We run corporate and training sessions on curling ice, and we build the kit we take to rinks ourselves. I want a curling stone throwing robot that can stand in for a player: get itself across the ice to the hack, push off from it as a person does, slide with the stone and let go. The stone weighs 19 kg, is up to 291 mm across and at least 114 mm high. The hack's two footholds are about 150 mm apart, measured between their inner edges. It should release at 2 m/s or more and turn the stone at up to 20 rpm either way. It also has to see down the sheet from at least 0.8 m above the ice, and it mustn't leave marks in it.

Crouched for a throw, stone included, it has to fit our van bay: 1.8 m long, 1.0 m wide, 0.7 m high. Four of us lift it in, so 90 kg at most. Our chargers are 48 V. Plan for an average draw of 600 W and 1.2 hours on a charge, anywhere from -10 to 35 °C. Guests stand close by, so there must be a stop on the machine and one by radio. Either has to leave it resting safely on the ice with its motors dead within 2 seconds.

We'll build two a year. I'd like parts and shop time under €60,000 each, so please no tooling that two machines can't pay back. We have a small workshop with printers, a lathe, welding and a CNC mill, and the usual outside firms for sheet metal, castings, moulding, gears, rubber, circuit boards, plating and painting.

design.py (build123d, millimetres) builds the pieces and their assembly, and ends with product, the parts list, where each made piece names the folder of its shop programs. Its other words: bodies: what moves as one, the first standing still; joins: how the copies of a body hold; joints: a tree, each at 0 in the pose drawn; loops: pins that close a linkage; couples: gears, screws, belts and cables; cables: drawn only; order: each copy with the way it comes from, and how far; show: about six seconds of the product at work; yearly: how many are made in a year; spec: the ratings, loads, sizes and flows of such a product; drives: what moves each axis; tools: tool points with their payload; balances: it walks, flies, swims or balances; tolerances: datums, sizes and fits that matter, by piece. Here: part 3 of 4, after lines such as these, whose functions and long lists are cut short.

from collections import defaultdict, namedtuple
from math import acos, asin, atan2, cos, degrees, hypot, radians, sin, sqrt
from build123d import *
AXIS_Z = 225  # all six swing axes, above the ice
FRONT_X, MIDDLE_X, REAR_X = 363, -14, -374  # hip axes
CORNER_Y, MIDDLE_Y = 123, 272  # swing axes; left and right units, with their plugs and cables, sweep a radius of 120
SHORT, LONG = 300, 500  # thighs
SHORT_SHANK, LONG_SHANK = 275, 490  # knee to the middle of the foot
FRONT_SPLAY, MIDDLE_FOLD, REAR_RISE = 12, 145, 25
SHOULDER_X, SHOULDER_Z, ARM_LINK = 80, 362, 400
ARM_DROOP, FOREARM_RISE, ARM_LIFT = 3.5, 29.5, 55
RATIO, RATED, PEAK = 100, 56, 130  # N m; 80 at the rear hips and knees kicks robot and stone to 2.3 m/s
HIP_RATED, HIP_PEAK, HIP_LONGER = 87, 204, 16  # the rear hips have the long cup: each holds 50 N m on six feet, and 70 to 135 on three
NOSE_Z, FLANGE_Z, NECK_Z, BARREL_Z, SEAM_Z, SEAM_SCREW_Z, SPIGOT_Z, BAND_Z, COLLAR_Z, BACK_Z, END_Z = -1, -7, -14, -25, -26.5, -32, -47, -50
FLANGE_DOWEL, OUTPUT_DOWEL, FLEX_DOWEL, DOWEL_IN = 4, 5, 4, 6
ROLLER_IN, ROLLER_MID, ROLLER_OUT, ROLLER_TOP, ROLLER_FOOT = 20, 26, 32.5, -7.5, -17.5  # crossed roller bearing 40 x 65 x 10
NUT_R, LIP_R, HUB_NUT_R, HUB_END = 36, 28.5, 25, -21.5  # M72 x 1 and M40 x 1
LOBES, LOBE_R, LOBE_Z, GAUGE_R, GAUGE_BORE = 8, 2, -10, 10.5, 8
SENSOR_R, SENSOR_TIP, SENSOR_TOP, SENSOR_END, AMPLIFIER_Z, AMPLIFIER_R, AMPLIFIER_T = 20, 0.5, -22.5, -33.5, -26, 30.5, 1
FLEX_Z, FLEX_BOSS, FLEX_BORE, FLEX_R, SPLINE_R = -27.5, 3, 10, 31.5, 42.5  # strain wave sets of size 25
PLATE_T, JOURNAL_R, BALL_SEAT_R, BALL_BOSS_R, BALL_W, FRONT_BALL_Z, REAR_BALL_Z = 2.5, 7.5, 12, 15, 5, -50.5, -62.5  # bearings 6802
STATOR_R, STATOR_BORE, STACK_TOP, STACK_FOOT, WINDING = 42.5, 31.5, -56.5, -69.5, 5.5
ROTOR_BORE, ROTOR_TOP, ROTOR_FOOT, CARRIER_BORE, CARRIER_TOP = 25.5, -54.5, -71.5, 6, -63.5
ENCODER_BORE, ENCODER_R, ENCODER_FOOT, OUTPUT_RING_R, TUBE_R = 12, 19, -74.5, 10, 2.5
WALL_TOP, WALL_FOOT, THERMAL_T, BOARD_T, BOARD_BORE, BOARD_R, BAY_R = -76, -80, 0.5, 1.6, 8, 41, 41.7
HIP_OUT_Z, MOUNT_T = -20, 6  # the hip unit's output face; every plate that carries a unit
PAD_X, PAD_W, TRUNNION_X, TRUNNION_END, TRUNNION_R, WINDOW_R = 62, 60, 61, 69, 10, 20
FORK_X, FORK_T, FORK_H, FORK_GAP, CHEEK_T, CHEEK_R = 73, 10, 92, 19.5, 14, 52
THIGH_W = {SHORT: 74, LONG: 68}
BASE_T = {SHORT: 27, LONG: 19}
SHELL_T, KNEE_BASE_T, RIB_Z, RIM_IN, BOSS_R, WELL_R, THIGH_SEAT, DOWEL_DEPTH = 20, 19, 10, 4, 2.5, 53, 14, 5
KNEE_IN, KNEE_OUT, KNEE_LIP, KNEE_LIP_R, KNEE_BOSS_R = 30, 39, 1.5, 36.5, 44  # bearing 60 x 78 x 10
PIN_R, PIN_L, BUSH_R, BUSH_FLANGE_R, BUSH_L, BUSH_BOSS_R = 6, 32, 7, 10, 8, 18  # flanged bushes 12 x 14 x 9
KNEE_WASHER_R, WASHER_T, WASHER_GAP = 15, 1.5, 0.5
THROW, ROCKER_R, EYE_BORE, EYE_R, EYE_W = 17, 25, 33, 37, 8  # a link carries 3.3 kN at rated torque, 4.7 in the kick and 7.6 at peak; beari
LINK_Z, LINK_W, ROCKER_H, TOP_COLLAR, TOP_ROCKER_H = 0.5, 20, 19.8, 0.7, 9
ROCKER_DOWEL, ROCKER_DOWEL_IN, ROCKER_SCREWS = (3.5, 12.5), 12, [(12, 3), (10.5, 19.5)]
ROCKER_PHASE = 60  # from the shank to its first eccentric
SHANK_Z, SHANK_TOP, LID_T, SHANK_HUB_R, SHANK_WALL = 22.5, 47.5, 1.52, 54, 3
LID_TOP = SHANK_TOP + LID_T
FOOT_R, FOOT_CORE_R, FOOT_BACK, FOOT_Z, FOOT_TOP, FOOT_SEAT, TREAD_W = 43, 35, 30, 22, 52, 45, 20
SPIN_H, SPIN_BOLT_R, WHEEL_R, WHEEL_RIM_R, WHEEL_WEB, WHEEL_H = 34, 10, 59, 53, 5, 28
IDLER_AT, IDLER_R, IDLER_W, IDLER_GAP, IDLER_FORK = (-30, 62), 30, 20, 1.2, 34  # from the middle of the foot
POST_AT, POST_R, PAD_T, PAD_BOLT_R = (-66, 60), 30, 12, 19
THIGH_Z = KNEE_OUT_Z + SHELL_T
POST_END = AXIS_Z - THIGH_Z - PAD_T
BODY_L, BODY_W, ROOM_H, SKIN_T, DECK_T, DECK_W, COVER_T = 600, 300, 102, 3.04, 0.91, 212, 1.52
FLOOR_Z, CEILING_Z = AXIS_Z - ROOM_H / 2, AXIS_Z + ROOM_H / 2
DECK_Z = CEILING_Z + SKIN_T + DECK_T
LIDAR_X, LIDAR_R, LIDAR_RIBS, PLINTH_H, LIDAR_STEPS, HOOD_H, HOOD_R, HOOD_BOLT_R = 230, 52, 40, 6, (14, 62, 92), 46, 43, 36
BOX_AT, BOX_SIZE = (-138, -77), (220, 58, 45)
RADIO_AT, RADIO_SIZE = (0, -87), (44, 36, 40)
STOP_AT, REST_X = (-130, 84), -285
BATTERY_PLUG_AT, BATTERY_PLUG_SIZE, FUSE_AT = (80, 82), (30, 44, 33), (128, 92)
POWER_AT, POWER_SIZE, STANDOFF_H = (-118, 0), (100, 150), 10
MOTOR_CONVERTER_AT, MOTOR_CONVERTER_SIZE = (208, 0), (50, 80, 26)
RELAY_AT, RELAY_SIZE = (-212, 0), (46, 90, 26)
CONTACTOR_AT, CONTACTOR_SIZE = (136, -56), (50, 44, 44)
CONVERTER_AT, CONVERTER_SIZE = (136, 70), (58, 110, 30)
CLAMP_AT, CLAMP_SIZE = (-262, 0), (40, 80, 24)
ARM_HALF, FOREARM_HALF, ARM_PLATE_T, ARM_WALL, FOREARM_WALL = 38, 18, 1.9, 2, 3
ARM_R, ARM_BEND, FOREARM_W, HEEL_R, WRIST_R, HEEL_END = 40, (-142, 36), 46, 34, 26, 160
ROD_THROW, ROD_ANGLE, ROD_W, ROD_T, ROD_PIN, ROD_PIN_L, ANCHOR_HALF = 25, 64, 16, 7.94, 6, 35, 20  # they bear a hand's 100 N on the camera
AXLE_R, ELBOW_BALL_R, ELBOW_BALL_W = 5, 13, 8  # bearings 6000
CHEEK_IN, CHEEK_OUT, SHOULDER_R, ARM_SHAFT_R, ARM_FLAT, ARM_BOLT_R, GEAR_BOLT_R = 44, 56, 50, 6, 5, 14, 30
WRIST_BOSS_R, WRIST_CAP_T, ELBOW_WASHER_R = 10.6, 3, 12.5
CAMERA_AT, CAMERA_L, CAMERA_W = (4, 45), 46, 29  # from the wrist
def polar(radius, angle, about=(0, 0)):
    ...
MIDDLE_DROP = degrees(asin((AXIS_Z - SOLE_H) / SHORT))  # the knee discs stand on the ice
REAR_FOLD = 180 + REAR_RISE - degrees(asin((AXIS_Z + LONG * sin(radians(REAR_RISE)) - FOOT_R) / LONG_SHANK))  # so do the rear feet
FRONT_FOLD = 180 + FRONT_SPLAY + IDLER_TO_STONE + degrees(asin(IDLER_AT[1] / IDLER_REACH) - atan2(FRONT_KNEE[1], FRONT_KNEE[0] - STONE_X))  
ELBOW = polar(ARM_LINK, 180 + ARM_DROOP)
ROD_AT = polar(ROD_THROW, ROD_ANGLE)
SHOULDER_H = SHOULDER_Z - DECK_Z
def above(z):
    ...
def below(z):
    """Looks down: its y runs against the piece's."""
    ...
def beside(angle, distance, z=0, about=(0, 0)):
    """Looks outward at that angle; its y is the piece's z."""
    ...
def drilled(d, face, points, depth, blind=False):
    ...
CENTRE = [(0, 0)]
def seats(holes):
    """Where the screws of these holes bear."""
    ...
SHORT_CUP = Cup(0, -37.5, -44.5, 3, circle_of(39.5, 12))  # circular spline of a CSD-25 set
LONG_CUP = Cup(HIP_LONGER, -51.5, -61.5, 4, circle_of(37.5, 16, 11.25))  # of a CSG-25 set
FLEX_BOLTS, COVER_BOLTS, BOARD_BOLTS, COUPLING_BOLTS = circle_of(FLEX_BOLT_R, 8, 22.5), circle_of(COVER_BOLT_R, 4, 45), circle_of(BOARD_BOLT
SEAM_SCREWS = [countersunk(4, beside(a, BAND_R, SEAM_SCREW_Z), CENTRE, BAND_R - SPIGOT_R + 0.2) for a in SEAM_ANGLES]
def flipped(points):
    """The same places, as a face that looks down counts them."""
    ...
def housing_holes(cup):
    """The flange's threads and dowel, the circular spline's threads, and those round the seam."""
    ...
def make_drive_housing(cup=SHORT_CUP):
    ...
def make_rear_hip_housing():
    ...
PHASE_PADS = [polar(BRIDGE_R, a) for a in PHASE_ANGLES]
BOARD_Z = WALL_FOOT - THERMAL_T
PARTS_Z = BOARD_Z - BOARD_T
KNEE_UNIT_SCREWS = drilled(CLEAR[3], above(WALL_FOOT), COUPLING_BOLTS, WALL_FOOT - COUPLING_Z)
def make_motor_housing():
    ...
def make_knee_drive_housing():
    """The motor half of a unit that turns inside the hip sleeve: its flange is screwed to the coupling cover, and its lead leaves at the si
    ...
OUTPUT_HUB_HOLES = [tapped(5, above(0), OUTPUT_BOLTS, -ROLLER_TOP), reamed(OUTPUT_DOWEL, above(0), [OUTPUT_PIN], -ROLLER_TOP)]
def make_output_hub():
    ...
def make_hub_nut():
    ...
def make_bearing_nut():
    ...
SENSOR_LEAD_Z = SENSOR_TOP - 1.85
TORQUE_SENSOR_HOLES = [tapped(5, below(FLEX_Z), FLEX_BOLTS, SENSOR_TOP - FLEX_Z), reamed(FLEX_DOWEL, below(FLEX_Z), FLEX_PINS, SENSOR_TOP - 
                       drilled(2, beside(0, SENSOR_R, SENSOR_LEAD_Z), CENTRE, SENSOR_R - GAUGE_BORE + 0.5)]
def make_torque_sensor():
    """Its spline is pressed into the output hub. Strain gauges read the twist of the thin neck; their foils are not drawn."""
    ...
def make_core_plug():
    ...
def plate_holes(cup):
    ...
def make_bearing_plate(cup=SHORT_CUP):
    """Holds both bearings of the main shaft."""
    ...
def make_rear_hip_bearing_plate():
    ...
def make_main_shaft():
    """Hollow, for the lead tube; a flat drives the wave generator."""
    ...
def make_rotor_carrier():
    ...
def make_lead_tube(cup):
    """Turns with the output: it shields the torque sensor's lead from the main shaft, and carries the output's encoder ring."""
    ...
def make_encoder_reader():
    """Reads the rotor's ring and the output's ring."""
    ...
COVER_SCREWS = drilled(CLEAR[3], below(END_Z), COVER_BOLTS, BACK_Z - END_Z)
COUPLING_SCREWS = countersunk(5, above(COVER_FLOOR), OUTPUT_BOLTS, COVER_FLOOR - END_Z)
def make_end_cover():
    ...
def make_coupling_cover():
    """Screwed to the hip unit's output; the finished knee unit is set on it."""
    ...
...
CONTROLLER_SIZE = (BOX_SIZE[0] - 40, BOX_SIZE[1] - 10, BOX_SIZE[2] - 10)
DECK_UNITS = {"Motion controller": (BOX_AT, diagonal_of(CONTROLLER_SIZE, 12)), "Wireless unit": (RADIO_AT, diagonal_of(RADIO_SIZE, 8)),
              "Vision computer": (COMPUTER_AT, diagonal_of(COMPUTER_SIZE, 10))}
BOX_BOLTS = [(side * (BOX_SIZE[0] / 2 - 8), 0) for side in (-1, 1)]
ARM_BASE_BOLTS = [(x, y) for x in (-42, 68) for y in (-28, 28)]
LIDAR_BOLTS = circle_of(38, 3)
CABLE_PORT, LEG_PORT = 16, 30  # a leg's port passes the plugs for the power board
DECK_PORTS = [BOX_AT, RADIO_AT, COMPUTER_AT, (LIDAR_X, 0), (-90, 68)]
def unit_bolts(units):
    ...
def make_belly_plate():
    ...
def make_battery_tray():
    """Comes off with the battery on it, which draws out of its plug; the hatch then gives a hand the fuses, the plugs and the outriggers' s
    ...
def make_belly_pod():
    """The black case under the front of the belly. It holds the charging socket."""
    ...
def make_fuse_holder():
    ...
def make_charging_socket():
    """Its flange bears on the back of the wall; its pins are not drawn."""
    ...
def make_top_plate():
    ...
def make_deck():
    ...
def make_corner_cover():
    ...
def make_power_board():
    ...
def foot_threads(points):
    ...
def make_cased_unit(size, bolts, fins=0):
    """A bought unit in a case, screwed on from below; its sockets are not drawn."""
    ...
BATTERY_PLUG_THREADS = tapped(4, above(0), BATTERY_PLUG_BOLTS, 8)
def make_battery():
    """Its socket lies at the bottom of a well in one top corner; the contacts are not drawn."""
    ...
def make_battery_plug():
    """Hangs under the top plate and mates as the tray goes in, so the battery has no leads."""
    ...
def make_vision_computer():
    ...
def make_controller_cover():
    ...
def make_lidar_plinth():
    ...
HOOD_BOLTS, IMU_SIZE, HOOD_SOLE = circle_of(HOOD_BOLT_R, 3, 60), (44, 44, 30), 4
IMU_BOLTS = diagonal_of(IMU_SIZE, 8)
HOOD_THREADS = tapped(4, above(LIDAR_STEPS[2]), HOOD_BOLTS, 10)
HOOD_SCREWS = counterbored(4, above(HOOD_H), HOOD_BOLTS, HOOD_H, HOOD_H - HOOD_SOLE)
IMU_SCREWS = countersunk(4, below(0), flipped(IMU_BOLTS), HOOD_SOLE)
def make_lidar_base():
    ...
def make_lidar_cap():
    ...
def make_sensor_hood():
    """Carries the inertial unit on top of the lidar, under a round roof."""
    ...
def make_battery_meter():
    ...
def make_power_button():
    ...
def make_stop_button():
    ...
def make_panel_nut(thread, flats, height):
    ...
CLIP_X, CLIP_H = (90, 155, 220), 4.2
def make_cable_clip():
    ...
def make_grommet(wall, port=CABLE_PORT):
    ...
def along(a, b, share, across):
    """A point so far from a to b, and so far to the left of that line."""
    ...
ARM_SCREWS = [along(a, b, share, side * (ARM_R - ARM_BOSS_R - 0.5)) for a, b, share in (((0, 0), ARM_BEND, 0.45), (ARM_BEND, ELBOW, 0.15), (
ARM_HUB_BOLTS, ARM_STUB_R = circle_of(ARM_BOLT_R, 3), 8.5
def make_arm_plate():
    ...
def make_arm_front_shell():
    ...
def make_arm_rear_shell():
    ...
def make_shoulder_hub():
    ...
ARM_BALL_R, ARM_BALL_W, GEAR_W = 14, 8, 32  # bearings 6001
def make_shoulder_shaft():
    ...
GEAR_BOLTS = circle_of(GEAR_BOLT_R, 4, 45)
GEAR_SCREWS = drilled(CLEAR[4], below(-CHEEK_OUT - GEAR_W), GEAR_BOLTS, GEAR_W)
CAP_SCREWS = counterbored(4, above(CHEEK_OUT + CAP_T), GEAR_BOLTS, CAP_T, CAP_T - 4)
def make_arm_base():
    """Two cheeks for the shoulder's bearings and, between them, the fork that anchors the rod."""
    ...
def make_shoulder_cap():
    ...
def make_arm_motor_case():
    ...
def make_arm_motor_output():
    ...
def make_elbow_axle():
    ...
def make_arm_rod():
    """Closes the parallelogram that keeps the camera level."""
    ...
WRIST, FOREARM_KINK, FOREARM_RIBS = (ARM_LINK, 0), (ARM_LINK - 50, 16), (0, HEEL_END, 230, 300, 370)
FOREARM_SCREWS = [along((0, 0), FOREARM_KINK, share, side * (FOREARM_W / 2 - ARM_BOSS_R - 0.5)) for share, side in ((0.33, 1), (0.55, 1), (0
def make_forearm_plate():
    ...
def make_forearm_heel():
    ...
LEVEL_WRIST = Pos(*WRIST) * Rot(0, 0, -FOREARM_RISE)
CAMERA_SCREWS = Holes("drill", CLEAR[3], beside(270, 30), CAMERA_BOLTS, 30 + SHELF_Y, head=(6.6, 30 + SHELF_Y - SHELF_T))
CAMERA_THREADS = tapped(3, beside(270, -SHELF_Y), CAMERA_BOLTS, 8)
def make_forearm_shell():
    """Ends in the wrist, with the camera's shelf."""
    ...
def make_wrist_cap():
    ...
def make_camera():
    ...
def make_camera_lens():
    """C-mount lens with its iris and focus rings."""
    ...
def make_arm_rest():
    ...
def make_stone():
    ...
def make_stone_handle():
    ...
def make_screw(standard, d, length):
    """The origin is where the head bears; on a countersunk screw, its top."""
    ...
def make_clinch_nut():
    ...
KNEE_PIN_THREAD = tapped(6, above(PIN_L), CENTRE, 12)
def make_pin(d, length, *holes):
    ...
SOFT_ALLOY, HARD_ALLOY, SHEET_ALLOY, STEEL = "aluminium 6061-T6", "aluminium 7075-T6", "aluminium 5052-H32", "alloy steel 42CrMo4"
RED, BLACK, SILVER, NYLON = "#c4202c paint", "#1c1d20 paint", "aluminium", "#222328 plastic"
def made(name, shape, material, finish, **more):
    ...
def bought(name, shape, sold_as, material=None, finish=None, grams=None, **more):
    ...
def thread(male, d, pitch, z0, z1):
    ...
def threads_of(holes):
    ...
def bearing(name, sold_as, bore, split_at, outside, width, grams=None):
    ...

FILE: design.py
NOSE_THREAD = thread(False, 2 * NUT_R, 1, NOSE_Z, ROLLER_TOP + 1.5)
made("Drive housing", make_drive_housing, SOFT_ALLOY, SILVER, threads=NOSE_THREAD)
made("Rear hip housing", make_rear_hip_housing, SOFT_ALLOY, SILVER, threads=NOSE_THREAD)
made("Motor housing", make_motor_housing, SOFT_ALLOY, SILVER)
made("Knee drive housing", make_knee_drive_housing, SOFT_ALLOY, SILVER)
made("Output hub", make_output_hub, HARD_ALLOY, SILVER, threads=thread(True, 2 * ROLLER_IN, 1, HUB_END, ROLLER_FOOT - 0.5))
made("Hub nut", make_hub_nut, HARD_ALLOY, SILVER, threads=thread(False, 2 * ROLLER_IN, 1, HUB_END, ROLLER_FOOT))
made("Bearing nut", make_bearing_nut, HARD_ALLOY, SILVER, threads=thread(True, 2 * NUT_R, 1, NOSE_Z, ROLLER_TOP))
made("Torque sensor", make_torque_sensor, STEEL, "steel")
made("Bearing plate", make_bearing_plate, HARD_ALLOY, SILVER)
made("Rear hip bearing plate", make_rear_hip_bearing_plate, HARD_ALLOY, SILVER)
made("Main shaft", make_main_shaft, STEEL, "steel")
made("Rotor carrier", make_rotor_carrier, SOFT_ALLOY, SILVER)
made("End cover", make_end_cover, SOFT_ALLOY, SILVER)
made("Coupling cover", make_coupling_cover, HARD_ALLOY, SILVER)
made("Thermal pad", make_thermal_pad, "silicone", "grey rubber")
made("Driver board", make_driver_board, "FR4", "green")
made("Amplifier board", make_amplifier_board, "FR4", "green")
made("Power board", make_power_board, "FR4", "green")
made("Hip sleeve", make_hip_sleeve, HARD_ALLOY, SILVER)
made("Sleeve ring", make_sleeve_ring, HARD_ALLOY, SILVER)
made("Fork back", make_fork_back, HARD_ALLOY, BLACK)
made("Fork cheek", make_fork_cheek, HARD_ALLOY, SILVER)
made("Drive outrigger", make_drive_outrigger, HARD_ALLOY, "#35302c paint")
made("Bearing outrigger", make_bearing_outrigger, HARD_ALLOY, "#35302c paint")
made("Short thigh base", make_short_thigh_base, SOFT_ALLOY, RED)
made("Long thigh base", make_long_thigh_base, HARD_ALLOY, RED)
made("Front thigh shell", make_front_thigh_shell, SOFT_ALLOY, RED)
made("Middle thigh shell", make_middle_thigh_shell, SOFT_ALLOY, RED)
made("Long thigh shell", make_long_thigh_shell, SOFT_ALLOY, RED)
made("Short link", make_short_link, HARD_ALLOY, SILVER)
made("Long link", make_long_link, HARD_ALLOY, SILVER)
made("Main rocker", make_main_rocker, HARD_ALLOY, SILVER)
made("Top rocker", make_top_rocker, HARD_ALLOY, SILVER)
made("Short shank", make_short_shank, HARD_ALLOY, BLACK)
made("Long shank", make_long_shank, HARD_ALLOY, BLACK)
made("Short shank lid", make_short_shank_lid, SHEET_ALLOY, BLACK)
made("Long shank lid", make_long_shank_lid, SHEET_ALLOY, BLACK)
made("Foot", make_foot, "PA12", NYLON)
made("Foot tread", make_foot_tread, "rubber NR", "black rubber")
made("Right knee disc", make_right_knee_disc, "PTFE", "white plastic")
made("Left knee disc", make_left_knee_disc, "PTFE", "white plastic")
made("Slider pad", make_slider_pad, "PTFE", "white plastic")
made("Right slider post", make_right_slider_post, "PA12", NYLON)
made("Left slider post", make_left_slider_post, "PA12", NYLON)
made("Right idler fork", make_right_idler_fork, "PA12", NYLON)
made("Left idler fork", make_left_idler_fork, "PA12", NYLON)
made("Spin wheel", make_spin_wheel, SOFT_ALLOY, BLACK)
made("Wheel tread", make_wheel_tread, "rubber NR", "black rubber")
made("End plate", make_end_plate, HARD_ALLOY, RED)
made("Bulkhead", make_bulkhead, SOFT_ALLOY, RED)
made("Left wall", make_left_wall, SOFT_ALLOY, RED)
made("Right wall", make_right_wall, SOFT_ALLOY, RED)
made("Belly plate", make_belly_plate, SHEET_ALLOY, RED)
made("Battery tray", make_battery_tray, SHEET_ALLOY, RED)
made("Belly pod", make_belly_pod, "PA12", NYLON)
made("Top plate", make_top_plate, SHEET_ALLOY, RED)
made("Deck", make_deck, SHEET_ALLOY, BLACK)
made("Corner cover", make_corner_cover, SHEET_ALLOY, RED)
made("Controller cover", make_controller_cover, "PA12", NYLON)
made("Lidar plinth", make_lidar_plinth, "PA12", NYLON)
made("Sensor hood", make_sensor_hood, "PA12", "#4a4c50 plastic")
made("Arm base", make_arm_base, "PA12", NYLON)
made("Shoulder cap", make_shoulder_cap, "PA12", NYLON)
made("Shoulder hub", make_shoulder_hub, HARD_ALLOY, BLACK)
made("Shoulder shaft", make_shoulder_shaft, "stainless steel 303", "stainless steel")
made("Arm plate", make_arm_plate, SHEET_ALLOY, "#2b2d35 paint")
made("Arm front shell", make_arm_front_shell, "PA12", NYLON)
made("Arm rear shell", make_arm_rear_shell, "PA12", NYLON)
made("Arm rod", make_arm_rod, SOFT_ALLOY, BLACK)
made("Elbow axle", make_elbow_axle, "stainless steel 303", "stainless steel")
made("Forearm plate", make_forearm_plate, SHEET_ALLOY, BLACK)
made("Forearm heel", make_forearm_heel, "PA12", NYLON)
made("Forearm shell", make_forearm_shell, "PA12", NYLON)
made("Wrist cap", make_wrist_cap, "PA12", NYLON)

REDUCER = f"strain wave reducer, short cup component set 25, {RATIO} to 1, {RATED} N m"
HIP_REDUCER = f"strain wave reducer, high-torque cup component set 25, {RATIO} to 1, {HIP_RATED} N m"
MOTOR = "frameless servo motor 85 x 13, bore 51, 1.4 N m, wound for 48 V and 5800 rpm"
ENCODER = "dual absolute inductive encoder 42 x 7.5, two concentric rings, 17 bit each, 3.3 V, SPI"
bought("Circular spline", make_circular_spline, REDUCER, "cast iron", "grey steel", 120)
bought("Flexspline", make_flexspline, REDUCER, "alloy steel", "bright steel", 55)
bought("Wave generator", make_wave_generator, REDUCER, "bearing steel", "bright steel", 115)
bought("Rear hip circular spline", lambda: make_circular_spline(LONG_CUP), HIP_REDUCER, "cast iron", "grey steel", 175)
bought("Rear hip flexspline", lambda: make_flexspline(LONG_CUP), HIP_REDUCER, "alloy steel", "bright steel", 75)
bought("Rear hip wave generator", lambda: make_wave_generator(LONG_CUP), HIP_REDUCER, "bearing steel", "bright steel", 170)
bought("Motor stator", make_motor_stator, MOTOR, "laminated silicon steel, copper windings", "copper", 333)
bought("Motor rotor", lambda: make_ring(ROTOR_BORE, STATOR_BORE - 0.6, ROTOR_FOOT, ROTOR_TOP), MOTOR, "steel ring with neodymium magnets", "nickel", 120)
bought("Encoder ring", lambda: make_ring(ENCODER_BORE, ENCODER_R, ENCODER_FOOT, ROTOR_FOOT), ENCODER, "aluminium with a copper scale", "black plastic", 5)
bought("Output encoder ring", lambda: make_ring(TUBE_R, OUTPUT_RING_R, ENCODER_FOOT, ROTOR_FOOT), ENCODER, "aluminium with a copper scale", "black plastic", 2)
bought("Encoder reader", make_encoder_reader, ENCODER, "FR4, potted", "black plastic", 9)
bought("Lead tube", lambda: make_lead_tube(SHORT_CUP), f"stainless precision tube 5 x 0.5, {FLEX_Z - WALL_FOOT} long, deburred", "stainless steel", "stainless steel", 2.9)
bought("Rear hip lead tube", lambda: make_lead_tube(LONG_CUP), f"stainless precision tube 5 x 0.5, {FLEX_Z - WALL_FOOT + HIP_LONGER} long, deburred", "stainless steel", "stainless steel", 3.8)
bought("Core plug", make_core_plug, "sealing cap DIN 443, 16", "steel", "zinc steel", 2.6)
bought("Output seal", make_lip_seal, "shaft seal 55 x 63 x 5, NBR", "rubber NBR", "black rubber", 6)
bought("Circlip", make_circlip, "external circlip DIN 471 12 x 1", "spring steel", "blackened steel", 0.5, flexible=True)
bought("Drive socket", make_drive_socket, "keyed board socket, two 3.5 mm contacts for 30 A (60 A peak) + CAN", "PA6", "black plastic", 5)
bought("Drive plug", make_drive_plug, "keyed latching elbow plug, two 3.5 mm contacts for 30 A (60 A peak) + CAN", "TPU", "black plastic", 14)
bearing("Output bearing", "crossed roller bearing RB4010, 40 x 65 x 10, static 10.6 kN", 2 * ROLLER_IN, 2 * ROLLER_MID, 2 * ROLLER_OUT, ROLLER_TOP - ROLLER_FOOT, 160)
bearing("Link bearing", "slim crossed roller bearing CRBS508V, full complement, 50 x 66 x 8, static 9.8 kN", 2 * ROCKER_R, 58, 2 * EYE_BORE, EYE_W, 84)
bearing("Knee bearing", "ball bearing 6812-2RS, 60 x 78 x 10, static 11.4 kN", 2 * KNEE_IN, 69, 2 * KNEE_OUT, SHELL_T - RIB_Z, 105)
bearing("Shaft bearing", "BEARING 6802", 2 * JOURNAL_R, 17.9, 2 * BALL_SEAT_R, BALL_W)
bearing("Elbow bearing", "BEARING 6000", 2 * AXLE_R, 15.1, 2 * ELBOW_BALL_R, ELBOW_BALL_W)
bearing("Trunnion bearing", "BEARING 6804", 2 * TRUNNION_R, 23.8, 2 * TRUNNION_SEAT_R, TRUNNION_SEAT_W)
bearing("Shoulder bearing", "BEARING 6001", 2 * ARM_SHAFT_R, 17.1, 2 * ARM_BALL_R, ARM_BALL_W)
bought("Rocker bush", make_rocker_bush, "flanged composite bush 12 x 14 x 9, flange 20", "mild steel strip with sintered bronze and PTFE lining", "tin-plated steel", 4)
bought("Rocker pin", lambda: make_pin(2 * PIN_R, PIN_L), f"hardened dowel pin 12 h6 x {PIN_L}, steel", "hardened steel, 60 HRC", "ground steel", 28)
bought("Knee pin", lambda: make_pin(2 * PIN_R, PIN_L, KNEE_PIN_THREAD), f"hardened pull dowel 12 h6 x {PIN_L}, tapped M6, steel", "hardened steel, 60 HRC", "ground steel", 26, threads=threads_of(KNEE_PIN_THREAD))
bought("Knee washer", lambda: make_ring(3.2, KNEE_WASHER_R, 0, WASHER_T), "mudguard washer 6.4 x 30 x 1.5", "stainless steel", "stainless steel", 8)
bought("Elbow washer", lambda: make_ring(2.65, ELBOW_WASHER_R, 0, WASHER_T), "mudguard washer 5.3 x 25 x 1.5", "steel", "blackened steel", 5.5)
bought("Rocker dowel", lambda: make_pin(8, 20), "hardened dowel pin 8 m6 x 20, steel", "hardened steel, 60 HRC", "ground steel", 7.8)
bought("Rod pin", lambda: make_pin(ROD_PIN, ROD_PIN_L), f"knurled pin 6 x {ROD_PIN_L}, knurled at one end", "steel", "steel", 7.7)  # drawn smooth

SPIN_MOTOR = "flat planetary gear motor with encoder and CAN driver, 24 V 60 rpm, 1.5 N m"
ARM_MOTOR = "worm gear motor with encoder and CAN driver, hollow shaft 12, 24 V 5 rpm, 10 N m"
IDLER, LIDAR, STONE = "polyurethane wheel 60 x 20 with ball bearings, bore 8", "16-line lidar 104 x 92, 24 V 12 W", "curling stone 19 kg"
STOP, BUTTON = "compact emergency stop button for a 22 mm hole, 40 mm head, 2 NC", "panel push button 16 mm, latching, 3 A"
FUSE, CHARGE = "panel fuse holder M12 with a 5 x 20 fuse, 5 A", "keyed round panel socket M16 x 1, 2 pins, 7 A"
bought("Spin motor case", make_spin_motor_case, SPIN_MOTOR, "aluminium", BLACK, 190)
bought("Spin motor output", make_spin_motor_output, SPIN_MOTOR, "steel", "steel", 50, threads=threads_of(SPIN_THREADS))
bought("Arm motor case", make_arm_motor_case, ARM_MOTOR, "aluminium", BLACK, 520)
bought("Arm motor output", make_arm_motor_output, ARM_MOTOR, "steel", "steel", 60)
bought("Idler sleeve", lambda: make_ring(4.05, 7, -IDLER_GAP, IDLER_W + IDLER_GAP), IDLER, "steel", "steel", 20)
bought("Idler wheel", lambda: make_ring(7.05, IDLER_R, 0, IDLER_W, 2), IDLER, "polyurethane", "black rubber", 70)
bought("Lidar base", make_lidar_base, LIDAR, "aluminium", SILVER, 250, threads=threads_of(foot_threads(LIDAR_BOLTS)))
bought("Lidar window", lambda: make_ring(0, LIDAR_R - 1, *LIDAR_STEPS[:2]), LIDAR, "PC", "#1f4f96 plastic", 400)
bought("Lidar cap", make_lidar_cap, LIDAR, "aluminium", SILVER, 200, threads=threads_of(HOOD_THREADS))
bought("Camera", make_camera, "industrial camera 29 x 29, C-mount, PoE 3 W", "aluminium", "#f0643c paint", 70, threads=threads_of(CAMERA_THREADS))
bought("Camera lens", make_camera_lens, "industrial camera 29 x 29, C-mount, PoE 3 W", "aluminium", BLACK, 90)
bought("Stop button", make_stop_button, STOP, "PA6", "red plastic", 60, threads=thread(True, 22, 1, 0, -14))
bought("Stop button nut", lambda: make_panel_nut(22, 27, 5), STOP, "PA6", "black plastic", 3, threads=thread(False, 22, 1, 0, 5))
bought("Power button", make_power_button, BUTTON, "stainless steel", "stainless steel", 18, threads=thread(True, 16, 1, 0, -14))
bought("Power button nut", lambda: make_panel_nut(16, 19, 3), BUTTON, "brass", "nickel", 3, threads=thread(False, 16, 1, 0, 3))
bought("Fuse holder", make_fuse_holder, FUSE, "PA6", "black plastic", 6, threads=thread(True, 12, 1, 0, -10))
bought("Fuse holder nut", lambda: make_panel_nut(12, 15, 3), FUSE, "PA6", "black plastic", 0.5, threads=thread(False, 12, 1, 0, 3))
bought("Charging socket", make_charging_socket, CHARGE, "zinc alloy, nickel plated", "nickel", 12, threads=thread(True, 16, 1, 0, 11.5))
bought("Charging socket nut", lambda: make_panel_nut(16, 18, 2), CHARGE, "brass, nickel plated", "nickel", 1.4, threads=thread(False, 16, 1, 0, 2))
bought("Battery meter", make_battery_meter, "snap-in panel voltmeter 61 x 33, 8 to 100 V", "ABS", "black plastic", 22)
bought("Arm rest", make_arm_rest, "rubber buffer 20 x 21, M4 female", "rubber NR", "black rubber", 12, threads=threads_of(foot_threads(CENTRE)))
bought("Belly grommet", lambda: make_grommet(SKIN_T), "rubber grommet for a 16 mm hole, 16 x 12, 3 mm panel", "rubber EPDM", "black rubber", 1)
bought("Leg grommet", lambda: make_grommet(SKIN_T, LEG_PORT), "rubber grommet for a 30 mm hole, 30 x 26, 3 mm panel", "rubber EPDM", "black rubber", 2.5)
bought("Deck grommet", lambda: make_grommet(SKIN_T + DECK_T), "rubber grommet for a 16 mm hole, 16 x 12, 4 mm panel", "rubber EPDM", "black rubber", 1)
bought("Cable clip", make_cable_clip, "self-adhesive cable tie mount 18 x 18, with tie", "PA6", "white plastic", 1)
bought("Arm cable clip", make_cable_clip, "self-adhesive cable tie mount 18 x 18, black, with tie", "PA6", "black plastic", 1)
bought("Elbow spacer", lambda: make_ring(AXLE_R + 0.1, AXLE_R + 2, 0, ARM_HALF - FOREARM_HALF), "aluminium spacer 10.2 x 14 x 20", "aluminium", SILVER, 4)
bought("Standoff", lambda: make_panel_nut(3, 5.5, STANDOFF_H), f"hexagon standoff M3 x {STANDOFF_H}", "brass", "nickel", 2, threads=thread(False, 3, 0.5, 0, STANDOFF_H))
bought("Nut M8", lambda: make_panel_nut(8, 13, 6.8), "ISO4032 M8")
bought("Clinch nut", make_clinch_nut, "CLINCH M4")
bought("Insert", lambda: make_ring(2, 2.5, -8, 0), "INSERT M4x8")
bought("Stone", make_stone, STONE, "granite", "#9a9a96 paint", 18600, prop=True)
bought("Stone handle", make_stone_handle, STONE, "ABS", "#f5391c plastic", 400, prop=True)

def cased(name, size, bolts, sold_as, finish, grams, fins=0):
    bought(name, lambda: make_cased_unit(size, bolts, fins), sold_as, "PA6-GF30" if "plastic" in finish else "aluminium", finish, grams, threads=threads_of(foot_threads(bolts)))


bought("Battery", make_battery, "lithium-ion battery 48 V 20 Ah with protection (BMS), thermistor, 100 A fuse and blind-mate socket", "aluminium", "#24446e paint", 5200, threads=threads_of(foot_threads(BATTERY_BOLTS)))
bought("Battery plug", make_battery_plug, "floating blind-mate battery plug, 2 x 120 A + 4 x 10 A", "PA6-GF30", "black plastic", 70, threads=threads_of(BATTERY_PLUG_THREADS))
cased("Contactor", CONTACTOR_SIZE, FLOOR_UNITS["Contactor"][1], "DC contactor 100 A with precharge, coil 24 V", "black plastic", 190)
cased("Converter", CONVERTER_SIZE, FLOOR_UNITS["Converter"][1], "DC-DC converter 48 V to 24 V, 240 W, with a remote on/off input", SILVER, 320, fins=7)
cased("Motor converter", MOTOR_CONVERTER_SIZE, FLOOR_UNITS["Motor converter"][1], "DC-DC converter 48 V to 24 V, 120 W", SILVER, 170, fins=6)
cased("Safety relay", RELAY_SIZE, FLOOR_UNITS["Safety relay"][1], "two-channel safety relay 24 V, with instant contacts and contacts delayed by 1.5 s", "yellow plastic", 130)
cased("Shunt regulator", CLAMP_SIZE, FLOOR_UNITS["Shunt regulator"][1], "shunt regulator 56 V for regenerated energy", SILVER, 150, fins=4)
cased("Motion controller", CONTROLLER_SIZE, DECK_UNITS["Motion controller"][1], "real-time motion controller, 7 x CAN, 24 V 15 W", SILVER, 380)
cased("Wireless unit", RADIO_SIZE, DECK_UNITS["Wireless unit"][1], "wireless LAN bridge with radio stop, 24 V 4 W", "#b9bec6 paint", 70)
bought("Vision computer", make_vision_computer, "fanless vision computer, 24 V 25 W", "aluminium", "#7d8187 paint", 330, threads=threads_of(foot_threads(DECK_UNITS["Vision computer"][1])))
cased("Inertial unit", IMU_SIZE, IMU_BOLTS, "inertial measurement unit (IMU), 24 V 1 W", SILVER, 75)

# ================================================================ Where each copy sits, what holds it, and when it goes in
places, bodies, steps = defaultdict(list), defaultdict(list, body=[]), []
joins, joints, loops, couples, drives, cables, groups = [], [], [], [], [], [], []
SCREW_NAMES = {"ISO4762": "Cap screw M", "ISO10642": "Countersunk screw M", "ISO7380": "Button screw M", "TAPPING": "Tapping screw "}
CAP, SUNK, BUTTON_HEAD, TAPPING = SCREW_NAMES
FLIP = Rot(180, 0, 0)


def lift(z):
    return Pos(0, 0, z)


def turn(angle):
    return Rot(0, 0, angle)


def frame(origin, x, z):
    return Plane(origin, x, z).location


def point(at, *p):
    return [round(v, 4) for v in (at * Pos(*p) if p else at).position]


def way(at, *v):
    return [round(c, 6) for c in ((at * Pos(*(v or (0, 0, 1)))).position - at.position).normalized()]


def put(piece, body, at):
    places[piece].append(at)
    bodies[body].append(f"{piece}-{len(places[piece])}")
    return bodies[body][-1]


def screws(standard, d, length, body, at, *holes):
    piece = f"{SCREW_NAMES[standard]}{d}x{length}" + ", thread lock" * (standard != TAPPING)
    bought(piece, lambda: make_screw(standard, d, length), f"{standard} {'M' * (standard != TAPPING)}{d}x{length}")
    return [put(piece, body, at * seat) for each in holes for seat in seats(each)]


def pin(d, length, body, at):
    bought(f"Dowel {d}x{length}", lambda: make_pin(d, length), f"ISO2338 {d}x{length}")
    return put(f"Dowel {d}x{length}", body, at)


def through(face, points):
    return drilled(0, face, points, 0)


def dowels(host, body, at, holes, length=10, depth=DOWEL_IN):
    """Presses a pin so deep into each of these holes."""
    copies = [pin(holes.d, length, body, at * seat * lift(-depth)) for seat in seats(holes)]
    joins.extend([copy, host, "press"] for copy in copies)
    return step(copies, at * holes.face.location)


def rings(name, inner_body, outer_body, at, shaft=None, seat=None, on_shaft="press", in_seat="press"):
    """A bearing; where a ring slides into its place, retaining compound holds it."""
    pair = [put(f"{name} inner ring", inner_body, at), put(f"{name} outer ring", outer_body, at)]
    joins.extend([ring, mate, how] for ring, mate, how in zip(pair, (shaft, seat), (on_shaft, in_seat)) if mate)
    return pair


def inserts(host, body, at, face, points):
    copies = [put("Insert", body, at * seat) for seat in seats(through(face, points))]
    joins.extend([copy, host, "press"] for copy in copies)  # knurled, and set in hot
    return step(copies, at * face.location)


def step(copies, at=None, side=1, travel=120):
    """These come in along the z axis of at, from that side."""
    entry = {"put": copies if isinstance(copies, list) else [copies]}
    return entry if at is None else {**entry, "from": way(at, 0, 0, side), "travel": travel}


def fasten(standard, d, length, body, at, holes):
    return step(screws(standard, d, length, body, at, holes), at * holes.face.location)


def group(name, *its_steps):
    groups.append({"group": name, "steps": list(its_steps)})
    return "@" + name


def hinge(name, on, moves, at, axis, span=None):
    joints.append({"name": name, "type": "hinge", "on": on, "moves": moves, "at": point(at), "axis": axis, **({"range": span} if span else {})})


def cable(d, *route, finish="black rubber"):
    """Each point is (body, frame, place, heading)."""
    cables.append({"d": d, "finish": finish, "through": [[body, point(at, *p), way(at, *v)] for body, at, p, v in route]})


def on(body, at, *points):
    return [(body, at, p, v) for p, v in points]


AHEAD, BACK, OUT, IN, RISE, FALL = (1, 0, 0), (-1, 0, 0), (0, 1, 0), (0, -1, 0), (0, 0, 1), (0, 0, -1)
Unit = namedtuple("Unit", "group steps at body")


def unit_leads(fixed, moving, back, output):
    """The torque sensor's lead twists along its tube; it and the encoder's lead plug into the driver. The phases come through the wall and are soldered with the cover off."""
    sideways = back * turn(90)
    cable(1.2, *on(moving, output, ((AMPLIFIER_BORE + 6, 0, SENSOR_LEAD_Z), BACK), ((GAUGE_BORE - 3, 0, SENSOR_LEAD_Z), BACK), ((0, 0, SENSOR_LEAD_Z - 5), FALL)),
          *on(fixed, sideways, ((0, 0, WALL_FOOT), FALL), ((5, 0, WALL_FOOT - 5), AHEAD), ((BOARD_BORE + 3, 0, PARTS_Z - 2), (1, 0, 0.3))), finish="white plastic")
    cable(1.2, *on(fixed, sideways, ((-5, 0, WALL_TOP - 3), FALL), ((-BOARD_BORE - 3, 0, PARTS_Z - 2), BACK)))
    cable(0.4, *on(moving, output * turn(135), *[((r, 0, z), (-1, 0, rise)) for r, z, rise in ((AMPLIFIER_BORE + 6, AMPLIFIER_Z + 2, 1), (SENSOR_R, SENSOR_TOP + 0.5, 0), (GAUGE_R + 1, SENSOR_TOP + 0.5, 0))]))
    for x, y in flipped(PHASE_PADS):
        cable(2.8, *on(fixed, back, ((x, y, STACK_FOOT - WINDING), FALL), ((x, y, PARTS_Z), FALL)), finish="copper")


def drive_unit(name, fixed, moving, at, output, joint, axis, speed, facing, cup=SHORT_CUP, coupled=False, **more):
    """One of the eighteen: at places its gear half, output its hub, and joint is the hinge between the two. The motor half is turned by facing, for its cable."""
    rotor, back = f"{name} rotor", at * turn(facing) * lift(-cup.longer)

    def sized(piece):
        return f"Rear hip {piece.lower()}" if cup.longer else piece

    housing = put("Rear hip housing" if cup.longer else "Drive housing", fixed, at)
    nut, seal, spline, plate = (put(piece, fixed, at) for piece in ("Bearing nut", "Output seal", sized("Circular spline"), sized("Bearing plate")))
    can, cover = (put(piece, fixed, back) for piece in (("Knee drive housing", "Coupling cover") if coupled else ("Motor housing", "End cover")))
    stator, reader = (put(piece, fixed, back) for piece in ("Motor stator", "Encoder reader"))
    hub, hub_nut, sensor, core_plug, flexspline, tube = (put(piece, moving, output) for piece in ("Output hub", "Hub nut", "Torque sensor", "Core plug", sized("Flexspline"), sized("Lead tube")))
    shaft, carrier, magnets, encoder, wave, clip = (put(piece, rotor, back) for piece in ("Main shaft", "Rotor carrier", "Motor rotor", "Encoder ring", sized("Wave generator"), "Circlip"))
    board_at = back * lift(BOARD_Z) * FLIP
    board, pad = put("Driver board", fixed, board_at), put("Thermal pad", fixed, board_at * lift(-THERMAL_T))
    amplifier, output_ring = put("Amplifier board", moving, output * lift(AMPLIFIER_Z)), put("Output encoder ring", moving, output * lift(-cup.longer))
    rollers = rings("Output bearing", moving, fixed, at * lift(ROLLER_FOOT))
    front, rear = (rings("Shaft bearing", rotor, fixed, back * lift(z), shaft, plate, in_seat="glue") for z in (FRONT_BALL_Z, REAR_BALL_Z))
    joins.extend([[seal, nut, "press"], [sensor, hub, "press"], [core_plug, sensor, "press"], [carrier, shaft, "press"], [clip, shaft, "snap"]])
    joins.extend([*pair, "glue"] for pair in ((stator, can), (reader, can), (amplifier, sensor), (tube, sensor), (output_ring, tube), (magnets, carrier), (encoder, carrier)))
    joins.extend([[hub_nut, hub, "glue"], [nut, housing, "glue"]])  # thread lock on both ring nuts
    hinge(rotor, fixed, rotor, at, axis)
    couples.append({"follows": rotor, "drive": joint, "ratio": -RATIO, "between": [wave, flexspline], "unit": True})
    drives.append({"joint": name, "by": [stator, magnets], "rated": HIP_RATED if cup.longer else RATED, "peak": HIP_PEAK if cup.longer else PEAK, "speed": speed, **more})
    unit_leads(fixed, moving, back, output)

    hub_set = group(f"{name} hub", step(hub), dowels(hub, moving, output, OUTPUT_HUB_HOLES[1]), step(rollers, at, -1), step(hub_nut, at, -1))
    sensor_set = group(f"{name} sensor", step(sensor), dowels(sensor, moving, output, TORQUE_SENSOR_HOLES[1], 8, SENSOR_TOP - FLEX_Z), step(tube, at, -1), step(amplifier, at), step(core_plug, at),
                       step(flexspline, at, -1), fasten(CAP, 5, 8, moving, output, FLEX_SCREWS))
    shaft_set = group(f"{name} shaft", step(shaft), step(front, at), step(rear, at, -1), step(carrier, at, -1), step(magnets, at, -1), step(encoder, at, -1),
                      step(plate, at), step(wave, at), step(clip, at))
    motor = [step(can), step(reader, at), step(stator, at), step(pad, at, -1), step(board, at, -1), fasten(BUTTON_HEAD, 3, 6, fixed, board_at, BOARD_SCREWS)]
    closing, on_hip = [], []
    if not coupled:
        socket, plug = put("Drive socket", fixed, back), put("Drive plug", fixed, back)
        joins.extend([[socket, board, "solder"], [plug, socket, "press"]])  # the plug pushes on and latches
        motor.append(step(socket, at, -1))
        closing = [step(cover, at, -1), fasten(BUTTON_HEAD, 3, 8, fixed, back, COVER_SCREWS), step(plug, at, -1)]
    whole = group(f"{name} unit", step(housing), dowels(housing, fixed, at, housing_holes(cup)[1]), step(hub_set, at), step(nut, at), step(seal, at), step(sensor_set, at, -1),
                  step(spline, at, -1), step(shaft_set, at, -1), fasten(*((BUTTON_HEAD, 4, 20) if cup.longer else (CAP, 3, 16)), fixed, at, plate_holes(cup)), step(output_ring, at, -1),
                  step(group(f"{name} motor", *motor), at, -1), *[fasten(SUNK, 4, 12, fixed, back, holes) for holes in SEAM_SCREWS], *closing)
    if coupled:
        flange_screws = zip(screws(CAP, 3, 10, fixed, back, KNEE_UNIT_SCREWS), COUPLING_BOLTS)
        on_hip = [step(cover, at), fasten(SUNK, 5, 10, fixed, back, COUPLING_SCREWS), step(whole, at),
                  *[step(screw) | {"path": [[12 * c for c in way(back)], [60 * c for c in way(back, x, y, 0)]]} for screw, (x, y) in flange_screws]]
    return Unit(whole, on_hip, back, fixed)


PIN_END = SHELL_T + RIB_Z + BUSH_L
KNEE_PIN_END = SHELL_T + KNEE_BASE_T + WASHER_GAP


def rocker_pair(body, at, link_bodies, links, centre_pin="Rocker pin", pin_end=PIN_END):
    """Both eccentrics of a hip or a knee: the steps that fit the first, those that fit the second, and their bearings, which slide on by hand."""
    top_at = at * lift(ROCKER_H)
    main, top = put("Main rocker", body, at), put("Top rocker", body, top_at)
    pins = [put(centre_pin, body, at * lift(pin_end - PIN_L)), put("Rocker dowel", body, top_at * Pos(*ROCKER_DOWEL, -ROCKER_DOWEL_IN))]
    joins.extend([each, main, "press"] for each in pins)
    eyes = [rings("Link bearing", body, link_bodies[0], at * Pos(THROW, 0, EYE_SEAT), main, links[0], "glue", "glue"),
            rings("Link bearing", body, link_bodies[1], top_at * Pos(0, THROW, TOP_COLLAR), top, links[1], "glue", "glue")]
    first = [step(main, at), fasten(CAP, 5, 12, body, at, MAIN_ROCKER_HOLES[0]), step(pins, at)]
    return first, [step(top, at), fasten(CAP, 4, 12, body, top_at, TOP_ROCKER_HOLES[0])], eyes


def build_shank(leg, kind, hand, at):
    """The shank with its foot, and the wheels or the disc that it carries."""
    body, size = f"{leg} shank", "Long" if kind == "rear" else "Short"
    length = LONG_SHANK if kind == "rear" else SHORT_SHANK
    toe, outside = at * Pos(length, 0), at * lift(LID_TOP)
    shank, lid = put(f"{size} shank", body, at), put(f"{size} shank lid", body, at * lift(SHANK_TOP))
    foot, tread = put("Foot", body, toe), put("Foot tread", body, toe * lift(TREAD_Z))
    joins.append([tread, foot, "glue"])
    shod = group(f"{leg} foot", step(foot), step(tread, toe * Rot(0, 90, 0)))
    order = [step(shank), dowels(shank, body, at * turn(ROCKER_PHASE) * lift(SHELL_T) * FLIP, OUTPUT_HUB_HOLES[1]), step(lid, at),
             fasten(BUTTON_HEAD, 3, 8, body, at, through(above(LID_TOP), lid_screws(length))), step(shod, at)]
    if kind == "front":
        fork_at, wheel_at, spinner = toe * lift(FOOT_TOP), outside * lift(SPIN_H), f"{leg} spin wheel"
        axle_at = fork_at * Pos(IDLER_AT[0], hand * IDLER_AT[1])
        fork, nut = put(f"{'Right' if hand > 0 else 'Left'} idler fork", body, fork_at), put("Nut M8", body, axle_at * FLIP)
        idler = [put("Idler sleeve", body, axle_at * lift(IDLER_Z)), put("Idler wheel", f"{leg} idler", axle_at * lift(IDLER_Z))]
        motor = [put("Spin motor case", body, outside), put("Spin motor output", spinner, outside)]
        wheel, tyre = put("Spin wheel", spinner, wheel_at), put("Wheel tread", spinner, wheel_at * lift(WHEEL_WEB - TREAD_W))
        joins.append([tyre, wheel, "glue"])
        hinge(f"{leg} spin", body, spinner, at, way(at))
        hinge(f"{leg} idler", body, f"{leg} idler", axle_at, way(at))
        drives.append({"joint": f"{leg} spin", "by": motor, "rated": 1.5, "peak": 3, "speed": 360})
        fork_set = group(f"{leg} idler fork", step(fork), step(idler, at * Rot(-90 * hand, 0, 0)),
                         fasten(BUTTON_HEAD, 8, 45, body, axle_at, through(above(IDLER_FORK), CENTRE)), step(nut, at, -1))
        order += [step(fork_set, at), fasten(CAP, 5, 40, body, fork_at, IDLER_SCREWS), step(motor, at), fasten(CAP, 4, 12, body, outside, SPIN_MOTOR_SCREWS),
                  step(wheel, at), fasten(SUNK, 4, 12, spinner, wheel_at, WHEEL_SCREWS), step(tyre, at)]
    else:
        order.append(fasten(CAP, 5, 20, body, toe, FOOT_HOLES))
    if kind == "middle":
        order += [step(put(f"{'Right' if hand > 0 else 'Left'} knee disc", body, outside), at), fasten(CAP, 4, 16, body, outside, DISC_SCREWS)]
    if kind == "rear":
        order.append(fasten(BUTTON_HEAD, 4, 10, body, at, through(above(LID_TOP), hub_bolts(length))))
    return order


def build_leg(kind, hand, hip, hip_angle, knee_angle, spans):
    """One leg; hand is 1 on the right and -1 on the left. Gives its three units and the steps that put it on the body."""
    leg, rear = f"{kind} {'right' if hand > 0 else 'left'}", kind == "rear"
    bracket, thigh, rocker, shank = (f"{leg} {link}" for link in ("hip bracket", "thigh", "rocker", "shank"))
    length, size = (LONG, "Long") if rear else (SHORT, "Short")
    at = hip * turn(hand * hip_angle) * lift(FORK_GAP - SHELL_T if rear else THIGH_Z)
    knee, axis, roll = at * Pos(length, 0), way(hip, 0, 0, hand), [hand, 0, 0]
    shank_at, phase = knee * turn(hand * knee_angle), hand * knee_angle + ROCKER_PHASE
    hinge(f"{leg} swing", "body", bracket, hip, roll, spans[0])
    hinge(f"{leg} hip", bracket, thigh, at, axis, spans[1])
    hinge(f"{leg} knee", thigh, shank, knee, axis, spans[2])
    hinge(rocker, bracket if rear else thigh, rocker, at, axis)

    # the two parallelograms: the first link lies in the shell, the second in the base
    link_bodies = [f"{leg} first link", f"{leg} second link"]
    throws = [Pos(*polar(THROW, phase)), Pos(*polar(THROW, phase - 90))]
    links = [put(f"{size} link", link_bodies[0], at * throws[0] * lift(LINK_Z)), put(f"{size} link", link_bodies[1], at * throws[1] * FLIP * lift(LINK_Z))]
    for body, throw in zip(link_bodies, throws):
        hinge(body, shank, body, knee * throw, axis)
        loops.append({"between": [body, rocker], "at": point(at * throw), "axis": axis})
    from_shell = turn(phase) * lift(SHELL_T) * FLIP
    rocker_at = at * (from_shell if rear else turn(phase - 90) * lift(-SHELL_T))
    nearest = 1 if rear else -1
    hip_first, hip_second, hip_eyes = rocker_pair(rocker, rocker_at, link_bodies[::nearest], links[::nearest])
    knee_first, knee_second, knee_eyes = rocker_pair(shank, knee * from_shell, link_bodies, links, "Knee pin", KNEE_PIN_END)
    link_sets = [group(body, step(link), step(a, at), step(b, at)) for body, link, a, b in zip(link_bodies, links, hip_eyes[::nearest], knee_eyes)]

    base, shell = put(f"{size} thigh base", thigh, at), put(f"{size if rear else kind.capitalize()} thigh shell", thigh, at)
    large = rings("Knee bearing", shank, thigh, knee * lift(RIB_Z), None, shell)
    if rear:
        large += rings("Knee bearing", rocker, thigh, at * lift(RIB_Z), None, shell)
    knee_bush, hip_bush = put("Rocker bush", thigh, knee * lift(-RIB_Z)), put("Rocker bush", thigh, (at if rear else at * FLIP) * lift(-RIB_Z))
    joins.extend([[knee_bush, base, "press"], [hip_bush, base if rear else shell, "press"]])
    bar_screws, knee_screws, unit_screws, _, rim_pins, _ = thigh_base_holes(length)
    base_set = group(f"{leg} thigh base", step(base), step([knee_bush, *[hip_bush] * rear], at), dowels(base, thigh, at, rim_pins))
    shell_set = group(f"{leg} thigh shell", step(shell), step(large, at, -1), *[step(hip_bush, at, -1)] * (not rear))
    lower = [*build_shank(leg, kind, hand, shank_at), step(shell_set, at, -1), *knee_first]
    washer_at = knee * from_shell * lift(KNEE_PIN_END)
    closing = [*[fasten(CAP, 3, 20, thigh, at, holes) for holes in (bar_screws, knee_screws, HIP_END_SCREWS[length])],
               step(put("Knee washer", shank, washer_at), washer_at), fasten(BUTTON_HEAD, 6, 10, shank, washer_at, through(above(WASHER_T), CENTRE))]

    swing_output = hip * beside(0, -FORK_X if rear else -PAD_X).location
    swing_at = frame(swing_output.position, (0, -hand, 0), way(hip, 1, 0, 0))
    swing = drive_unit(f"{leg} swing", "body", bracket, swing_at, swing_output, f"{leg} swing", roll, 170, (45 if kind == "front" else -45) * hand)
    if rear:
        outer, inner = hip * lift(-FORK_GAP), hip * FLIP * lift(-FORK_GAP)
        hip_unit = drive_unit(f"{leg} hip", bracket, thigh, outer, at * lift(-BASE_T[LONG]), f"{leg} hip", axis, 330, 45 * hand, LONG_CUP)
        knee_unit = drive_unit(f"{leg} knee", bracket, rocker, inner, rocker_at, rocker, axis, 330, 0, **{"with": f"{leg} hip"})
        cheeks = [side * lift(FLANGE_Z) for side in (outer, inner)]
        mounted = [group(f"{leg} {name} cheek", step(unit.group), step(put("Fork cheek", bracket, cheek), cheek), fasten(SUNK, 4, 12, bracket, cheek, MOUNT_SCREWS))
                   for name, unit, cheek in zip(("outer", "inner"), (hip_unit, knee_unit), cheeks)]
        driven = group(f"{leg} driven half", step(mounted[0]), step(base_set, at), fasten(CAP, 5, 12, thigh, at, unit_screws))
        cranked = [hip_first[0], step(mounted[1], at), *hip_first[1:]]  # the rocker enters its bearing from inside, the unit meets it from outside
        whole = group(f"{leg} leg", *lower, *cranked, step(link_sets[0], at, -1), *hip_second, *knee_second, step(link_sets[1], at, -1), step(driven, at, -1), *closing)
        early = [step(put("Fork back", bracket, swing_output), swing_output), fasten(CAP, 5, 12, bracket, swing_output, FORK_SCREWS)]
        late = [step(whole, swing_output), *[fasten(CAP, 5, 16, bracket, cheek, CHEEK_SCREWS) for cheek in cheeks]]
    else:
        hip_at, knee_at = hip * lift(HIP_OUT_Z), at * lift(-SHELL_T)
        hip_facing, knee_facing = (90 * hand, 0) if kind == "middle" else (180, -45 * hand)
        hip_unit = drive_unit(f"{leg} hip", bracket, thigh, hip_at, knee_at * lift(END_Z) * turn(knee_facing), f"{leg} hip", axis, 230, hip_facing)
        knee_unit = drive_unit(f"{leg} knee", thigh, rocker, knee_at, rocker_at, rocker, axis, 230, knee_facing, coupled=True)
        ring_at = hip_at * lift(FLANGE_Z)
        pair = group(f"{leg} pair of units", step(hip_unit.group), step(put("Sleeve ring", bracket, ring_at), hip), fasten(SUNK, 4, 12, bracket, ring_at, MOUNT_SCREWS), *knee_unit.steps)
        lower_set = group(f"{leg} lower leg", *lower, step(link_sets[0], at, -1), *knee_second)
        early = [step(put("Hip sleeve", bracket, hip), swing_output), fasten(CAP, 5, 12, bracket, hip, SLEEVE_SCREWS), step(pair, hip, -1), fasten(CAP, 4, 12, bracket, ring_at, RING_SCREWS)]
        late = [step(base_set, at), fasten(SUNK, 4, 12, thigh, at, unit_screws), *hip_first, step(link_sets[1], at), *hip_second, step(lower_set, at), *closing]
    if kind == "front":
        pad_at = at * Pos(POST_AT[0], hand * POST_AT[1], POST_END)
        post = put(f"{'Right' if hand > 0 else 'Left'} slider post", thigh, at)
        slider = group(f"{leg} slider", step(post), inserts(post, thigh, pad_at, above(0), PAD_SCREWS.points), step(put("Slider pad", thigh, pad_at), at), fasten(CAP, 4, 12, thigh, pad_at, PAD_SCREWS))
        flank = at * beside(90 * hand, THIGH_W[SHORT] / 2, -14).location
        clips = [put("Cable clip", thigh, flank * Pos(-hand * x, 0)) for x in CLIP_X]
        joins.extend([clip, base, "glue"] for clip in clips)
        late += [step(slider, at), fasten(CAP, 5, 20, thigh, at, POST_HOLES), step(clips, flank)]
    return Leg(swing, hip_unit, knee_unit, hip, at, shank_at, early, late)


Leg = namedtuple("Leg", "swing hip knee bracket thigh shank early late")
HANDS, WORLD, legs = (1, -1), Location(), {}
for hand in HANDS:
    legs["front", hand] = build_leg("front", hand, frame((FRONT_X, -hand * CORNER_Y, AXIS_Z), (1, 0, 0), (0, 0, -1)), FRONT_SPLAY, -FRONT_FOLD, ([-105, 5], [-85, 35], [-2, 200]))
    legs["middle", hand] = build_leg("middle", hand, frame((MIDDLE_X, -hand * MIDDLE_Y, AXIS_Z), (1, 0, 0), (0, -hand, 0)), 180 + MIDDLE_DROP, MIDDLE_FOLD, ([-30, 30], [-35, 155], [-295, 5]))
    legs["rear", hand] = build_leg("rear", hand, frame((REAR_X, -hand * CORNER_Y, AXIS_Z), (-1, 0, 0), (0, hand, 0)), REAR_RISE, -REAR_FOLD, ([-30, 30], [-70, 35], [-5, 305]))


ARM_CLIPS = [frame((*along(a, b, share, 0), -ARM_HALF - ARM_PLATE_T), (b[0] - a[0], b[1] - a[1], 0), (0, 0, -1))
             for a, b, share in ((ELBOW, ARM_BEND, 0.3), (ELBOW, ARM_BEND, 0.75), (ARM_BEND, (0, 0), 0.3))]
FOREARM_CLIPS = [frame((*along((0, 0), FOREARM_KINK, share, FOREARM_W / 2), 0), (-FOREARM_KINK[0], -FOREARM_KINK[1], 0), (-FOREARM_KINK[1], FOREARM_KINK[0], 0)) for share in (0.73, 0.5)]


def build_arm():
    """Shoulder, lower link and forearm; the rod keeps the forearm's slope."""
    at = frame((SHOULDER_X, 0, SHOULDER_Z), (1, 0, 0), (0, -1, 0))
    elbow, axis, upward = at * Pos(*ELBOW), [0, 1, 0], at * Rot(-90, 0, 0)
    fore = elbow * turn(FOREARM_RISE)
    wrist = fore * LEVEL_WRIST
    hinge("arm", "body", "arm", at, axis, [0, ARM_LIFT])
    hinge("elbow", "arm", "forearm", elbow, axis)
    hinge("arm rod", "body", "arm rod", at * Pos(*ROD_AT), axis)
    loops.append({"between": ["arm rod", "forearm"], "at": point(elbow, *ROD_AT), "axis": axis})

    base, rod = put("Arm base", "body", at), put("Arm rod", "arm rod", at * Pos(*ROD_AT, -ROD_T / 2))
    heel, shell = put("Forearm heel", "forearm", fore), put("Forearm shell", "forearm", fore)
    hub, shaft, axle = put("Shoulder hub", "arm", at), put("Shoulder shaft", "arm", at), put("Elbow axle", "arm", elbow)
    anchor, heel_pin = (put("Rod pin", body, link * Pos(*ROD_AT, -ROD_PIN_L / 2)) for body, link in (("body", at), ("forearm", elbow)))
    motor = [put("Arm motor case", "body", at), put("Arm motor output", "arm", at)]
    camera = [put("Camera", "forearm", wrist), put("Camera lens", "forearm", wrist * Pos(CAMERA_AT[0] + CAMERA_L / 2, CAMERA_AT[1]) * Rot(0, 90, 0))]
    joins.extend([[anchor, base, "press"], [heel_pin, heel, "press"]])
    drives.append({"joint": "arm", "by": motor, "rated": 10, "peak": 20, "speed": 30, "brake": True})

    def side_plate(piece, body, link, half, side, points):
        outside = link * lift(side * (half + ARM_PLATE_T))
        face = lambda spots: through(above(0) if side > 0 else below(0), [(x, side * y) for x, y in spots])
        plate = put(piece, body, outside * lift(-ARM_PLATE_T * (side > 0)))
        cap_at = outside * Pos(*(ELBOW if body == "arm" else WRIST)) * (WORLD if side > 0 else FLIP)
        cap = put("Elbow washer" if body == "arm" else "Wrist cap", body, cap_at)
        if body == "arm":
            more = [fasten(BUTTON_HEAD, 4, 10, body, outside, face(ARM_HUB_BOLTS)), step(cap, cap_at), fasten(BUTTON_HEAD, 5, 12, body, cap_at, through(above(WASHER_T), CENTRE))]
        else:
            joins.append([cap, plate, "glue"])
            more = [step(cap, cap_at)]
        return [step(plate, at, side), fasten(TAPPING, 2.9, 9.5, body, outside, face(points)), *more]

    near, far = (side_plate("Forearm plate", "forearm", fore, FOREARM_HALF, side, FOREARM_SCREWS) for side in HANDS)
    heel_bearings = [step(rings("Elbow bearing", "arm", "forearm", elbow * flip * lift(FOREARM_HALF - ELBOW_BALL_W), axle, heel, "glue"), at * flip) for flip in (WORLD, FLIP)]
    spacers = [step(put("Elbow spacer", "arm", elbow * flip * lift(FOREARM_HALF)), at * flip) for flip in (WORLD, FLIP)]
    forearm = [step(heel), *heel_bearings, step(rod, at * Rot(0, 90, 0)), step(heel_pin, at), far[0], step(shell, at), *far[1:], *near,
               step(camera, upward), fasten(CAP, 3, 20, "forearm", wrist, CAMERA_SCREWS), step(axle, at), *spacers]
    near, far = (side_plate("Arm plate", "arm", at, ARM_HALF, side, ARM_SCREWS) for side in HANDS)
    rearward = at * beside(degrees(atan2(ELBOW[1] - ARM_BEND[1], ELBOW[0] - ARM_BEND[0])), 0).location
    links = group("arm links", step(hub), far[0], far[2], step(group("forearm", *forearm), upward), *far[3:], step(put("Arm rear shell", "arm", at), rearward, travel=260),
                  step(put("Arm front shell", "arm", at), at), far[1], *near)
    clips = [(put("Arm cable clip", body, link * spot), link * spot) for body, link, spots in (("arm", at, ARM_CLIPS), ("forearm", fore, FOREARM_CLIPS)) for spot in spots]
    joins.extend([clip, far[0]["put"][0] if clip in bodies["arm"] else shell, "glue"] for clip, _ in clips)
    bearings = [step(rings("Shoulder bearing", "arm", "body", at * flip * lift(CHEEK_IN), shaft, base, "glue"), at * flip) for flip in (WORLD, FLIP)]
    return group("camera arm", step(base), inserts(base, "body", at, above(CHEEK_OUT), GEAR_BOLTS), inserts(base, "body", at, below(-CHEEK_OUT), GEAR_BOLTS),
                 inserts(base, "body", at, beside(270, SHOULDER_H), ARM_BASE_BOLTS), step(links, at * beside(160, 0).location), step(anchor, at), *bearings, step(shaft, at, travel=160),
                 step(put("Shoulder cap", "body", at), at), fasten(CAP, 4, 12, "body", at, CAP_SCREWS), step(motor, at, -1), fasten(CAP, 4, 40, "body", at, GEAR_SCREWS),
                 *[step(*clip) for clip in clips]), at, fore


INTO_POD = {"path": [[0, -50, 0], [0, 0, 90]]}


def from_below(z, points):
    return through(below(z), flipped(points))


def build_deck(arm):
    """Top plate with all that stands on it, screwed from below."""
    deck, lidar_at = lift(DECK_Z), Pos(LIDAR_X, 0, DECK_Z + PLINTH_H)
    hood_at = lidar_at * lift(LIDAR_STEPS[2])
    hood = group("sensor hood", step(put("Sensor hood", "body", hood_at)), step(put("Inertial unit", "body", hood_at * lift(HOOD_SOLE)), Rot(0, 90, 0)), fasten(SUNK, 4, 12, "body", hood_at, IMU_SCREWS))
    cover = put("Controller cover", "body", deck * Pos(*BOX_AT))
    cover_set = group("controller cover", step(cover), inserts(cover, "body", deck * Pos(*BOX_AT), below(0), BOX_BOLTS))
    short_bolts = unit_bolts([*DECK_UNITS.values(), (BOX_AT, BOX_BOLTS), ((SHOULDER_X, 0), ARM_BASE_BOLTS), ((REST_X, 0), CENTRE)])
    return group("deck", step(put("Top plate", "body", lift(CEILING_Z))), step(put("Deck", "body", deck * lift(-DECK_T)), WORLD),
                 step(put("Battery plug", "body", Pos(*BATTERY_PLUG_AT, CEILING_Z)), FLIP), fasten(BUTTON_HEAD, 4, 10, "body", deck * Pos(*BATTERY_PLUG_AT), BATTERY_PLUG_THREADS),
                 step(put("Fuse holder", "body", deck * Pos(*FUSE_AT)), WORLD), step(put("Fuse holder nut", "body", Pos(*FUSE_AT, CEILING_Z) * FLIP), FLIP),
                 step([put("Deck grommet", "body", Pos(*at, CEILING_Z)) for at in DECK_PORTS[-2:]], WORLD), step(put("Arm rest", "body", deck * Pos(REST_X, 0)), WORLD), step(arm, WORLD),
                 step([put(name, "body", deck * Pos(*at)) for name, (at, _) in DECK_UNITS.items()], WORLD), step(cover_set, WORLD),
                 fasten(BUTTON_HEAD, 4, 10, "body", WORLD, from_below(CEILING_Z, short_bolts)),
                 step(put("Lidar plinth", "body", deck * Pos(LIDAR_X, 0)), WORLD), step([put(f"Lidar {part}", "body", lidar_at) for part in ("base", "window", "cap")], WORLD),
                 fasten(CAP, 4, 16, "body", Pos(LIDAR_X, 0), from_below(CEILING_Z, LIDAR_BOLTS)), step(hood, WORLD), fasten(CAP, 4, 12, "body", hood_at, HOOD_SCREWS),
                 step(put("Stop button", "body", deck * Pos(*STOP_AT)), WORLD), step(put("Stop button nut", "body", Pos(*STOP_AT, CEILING_Z) * FLIP), FLIP))
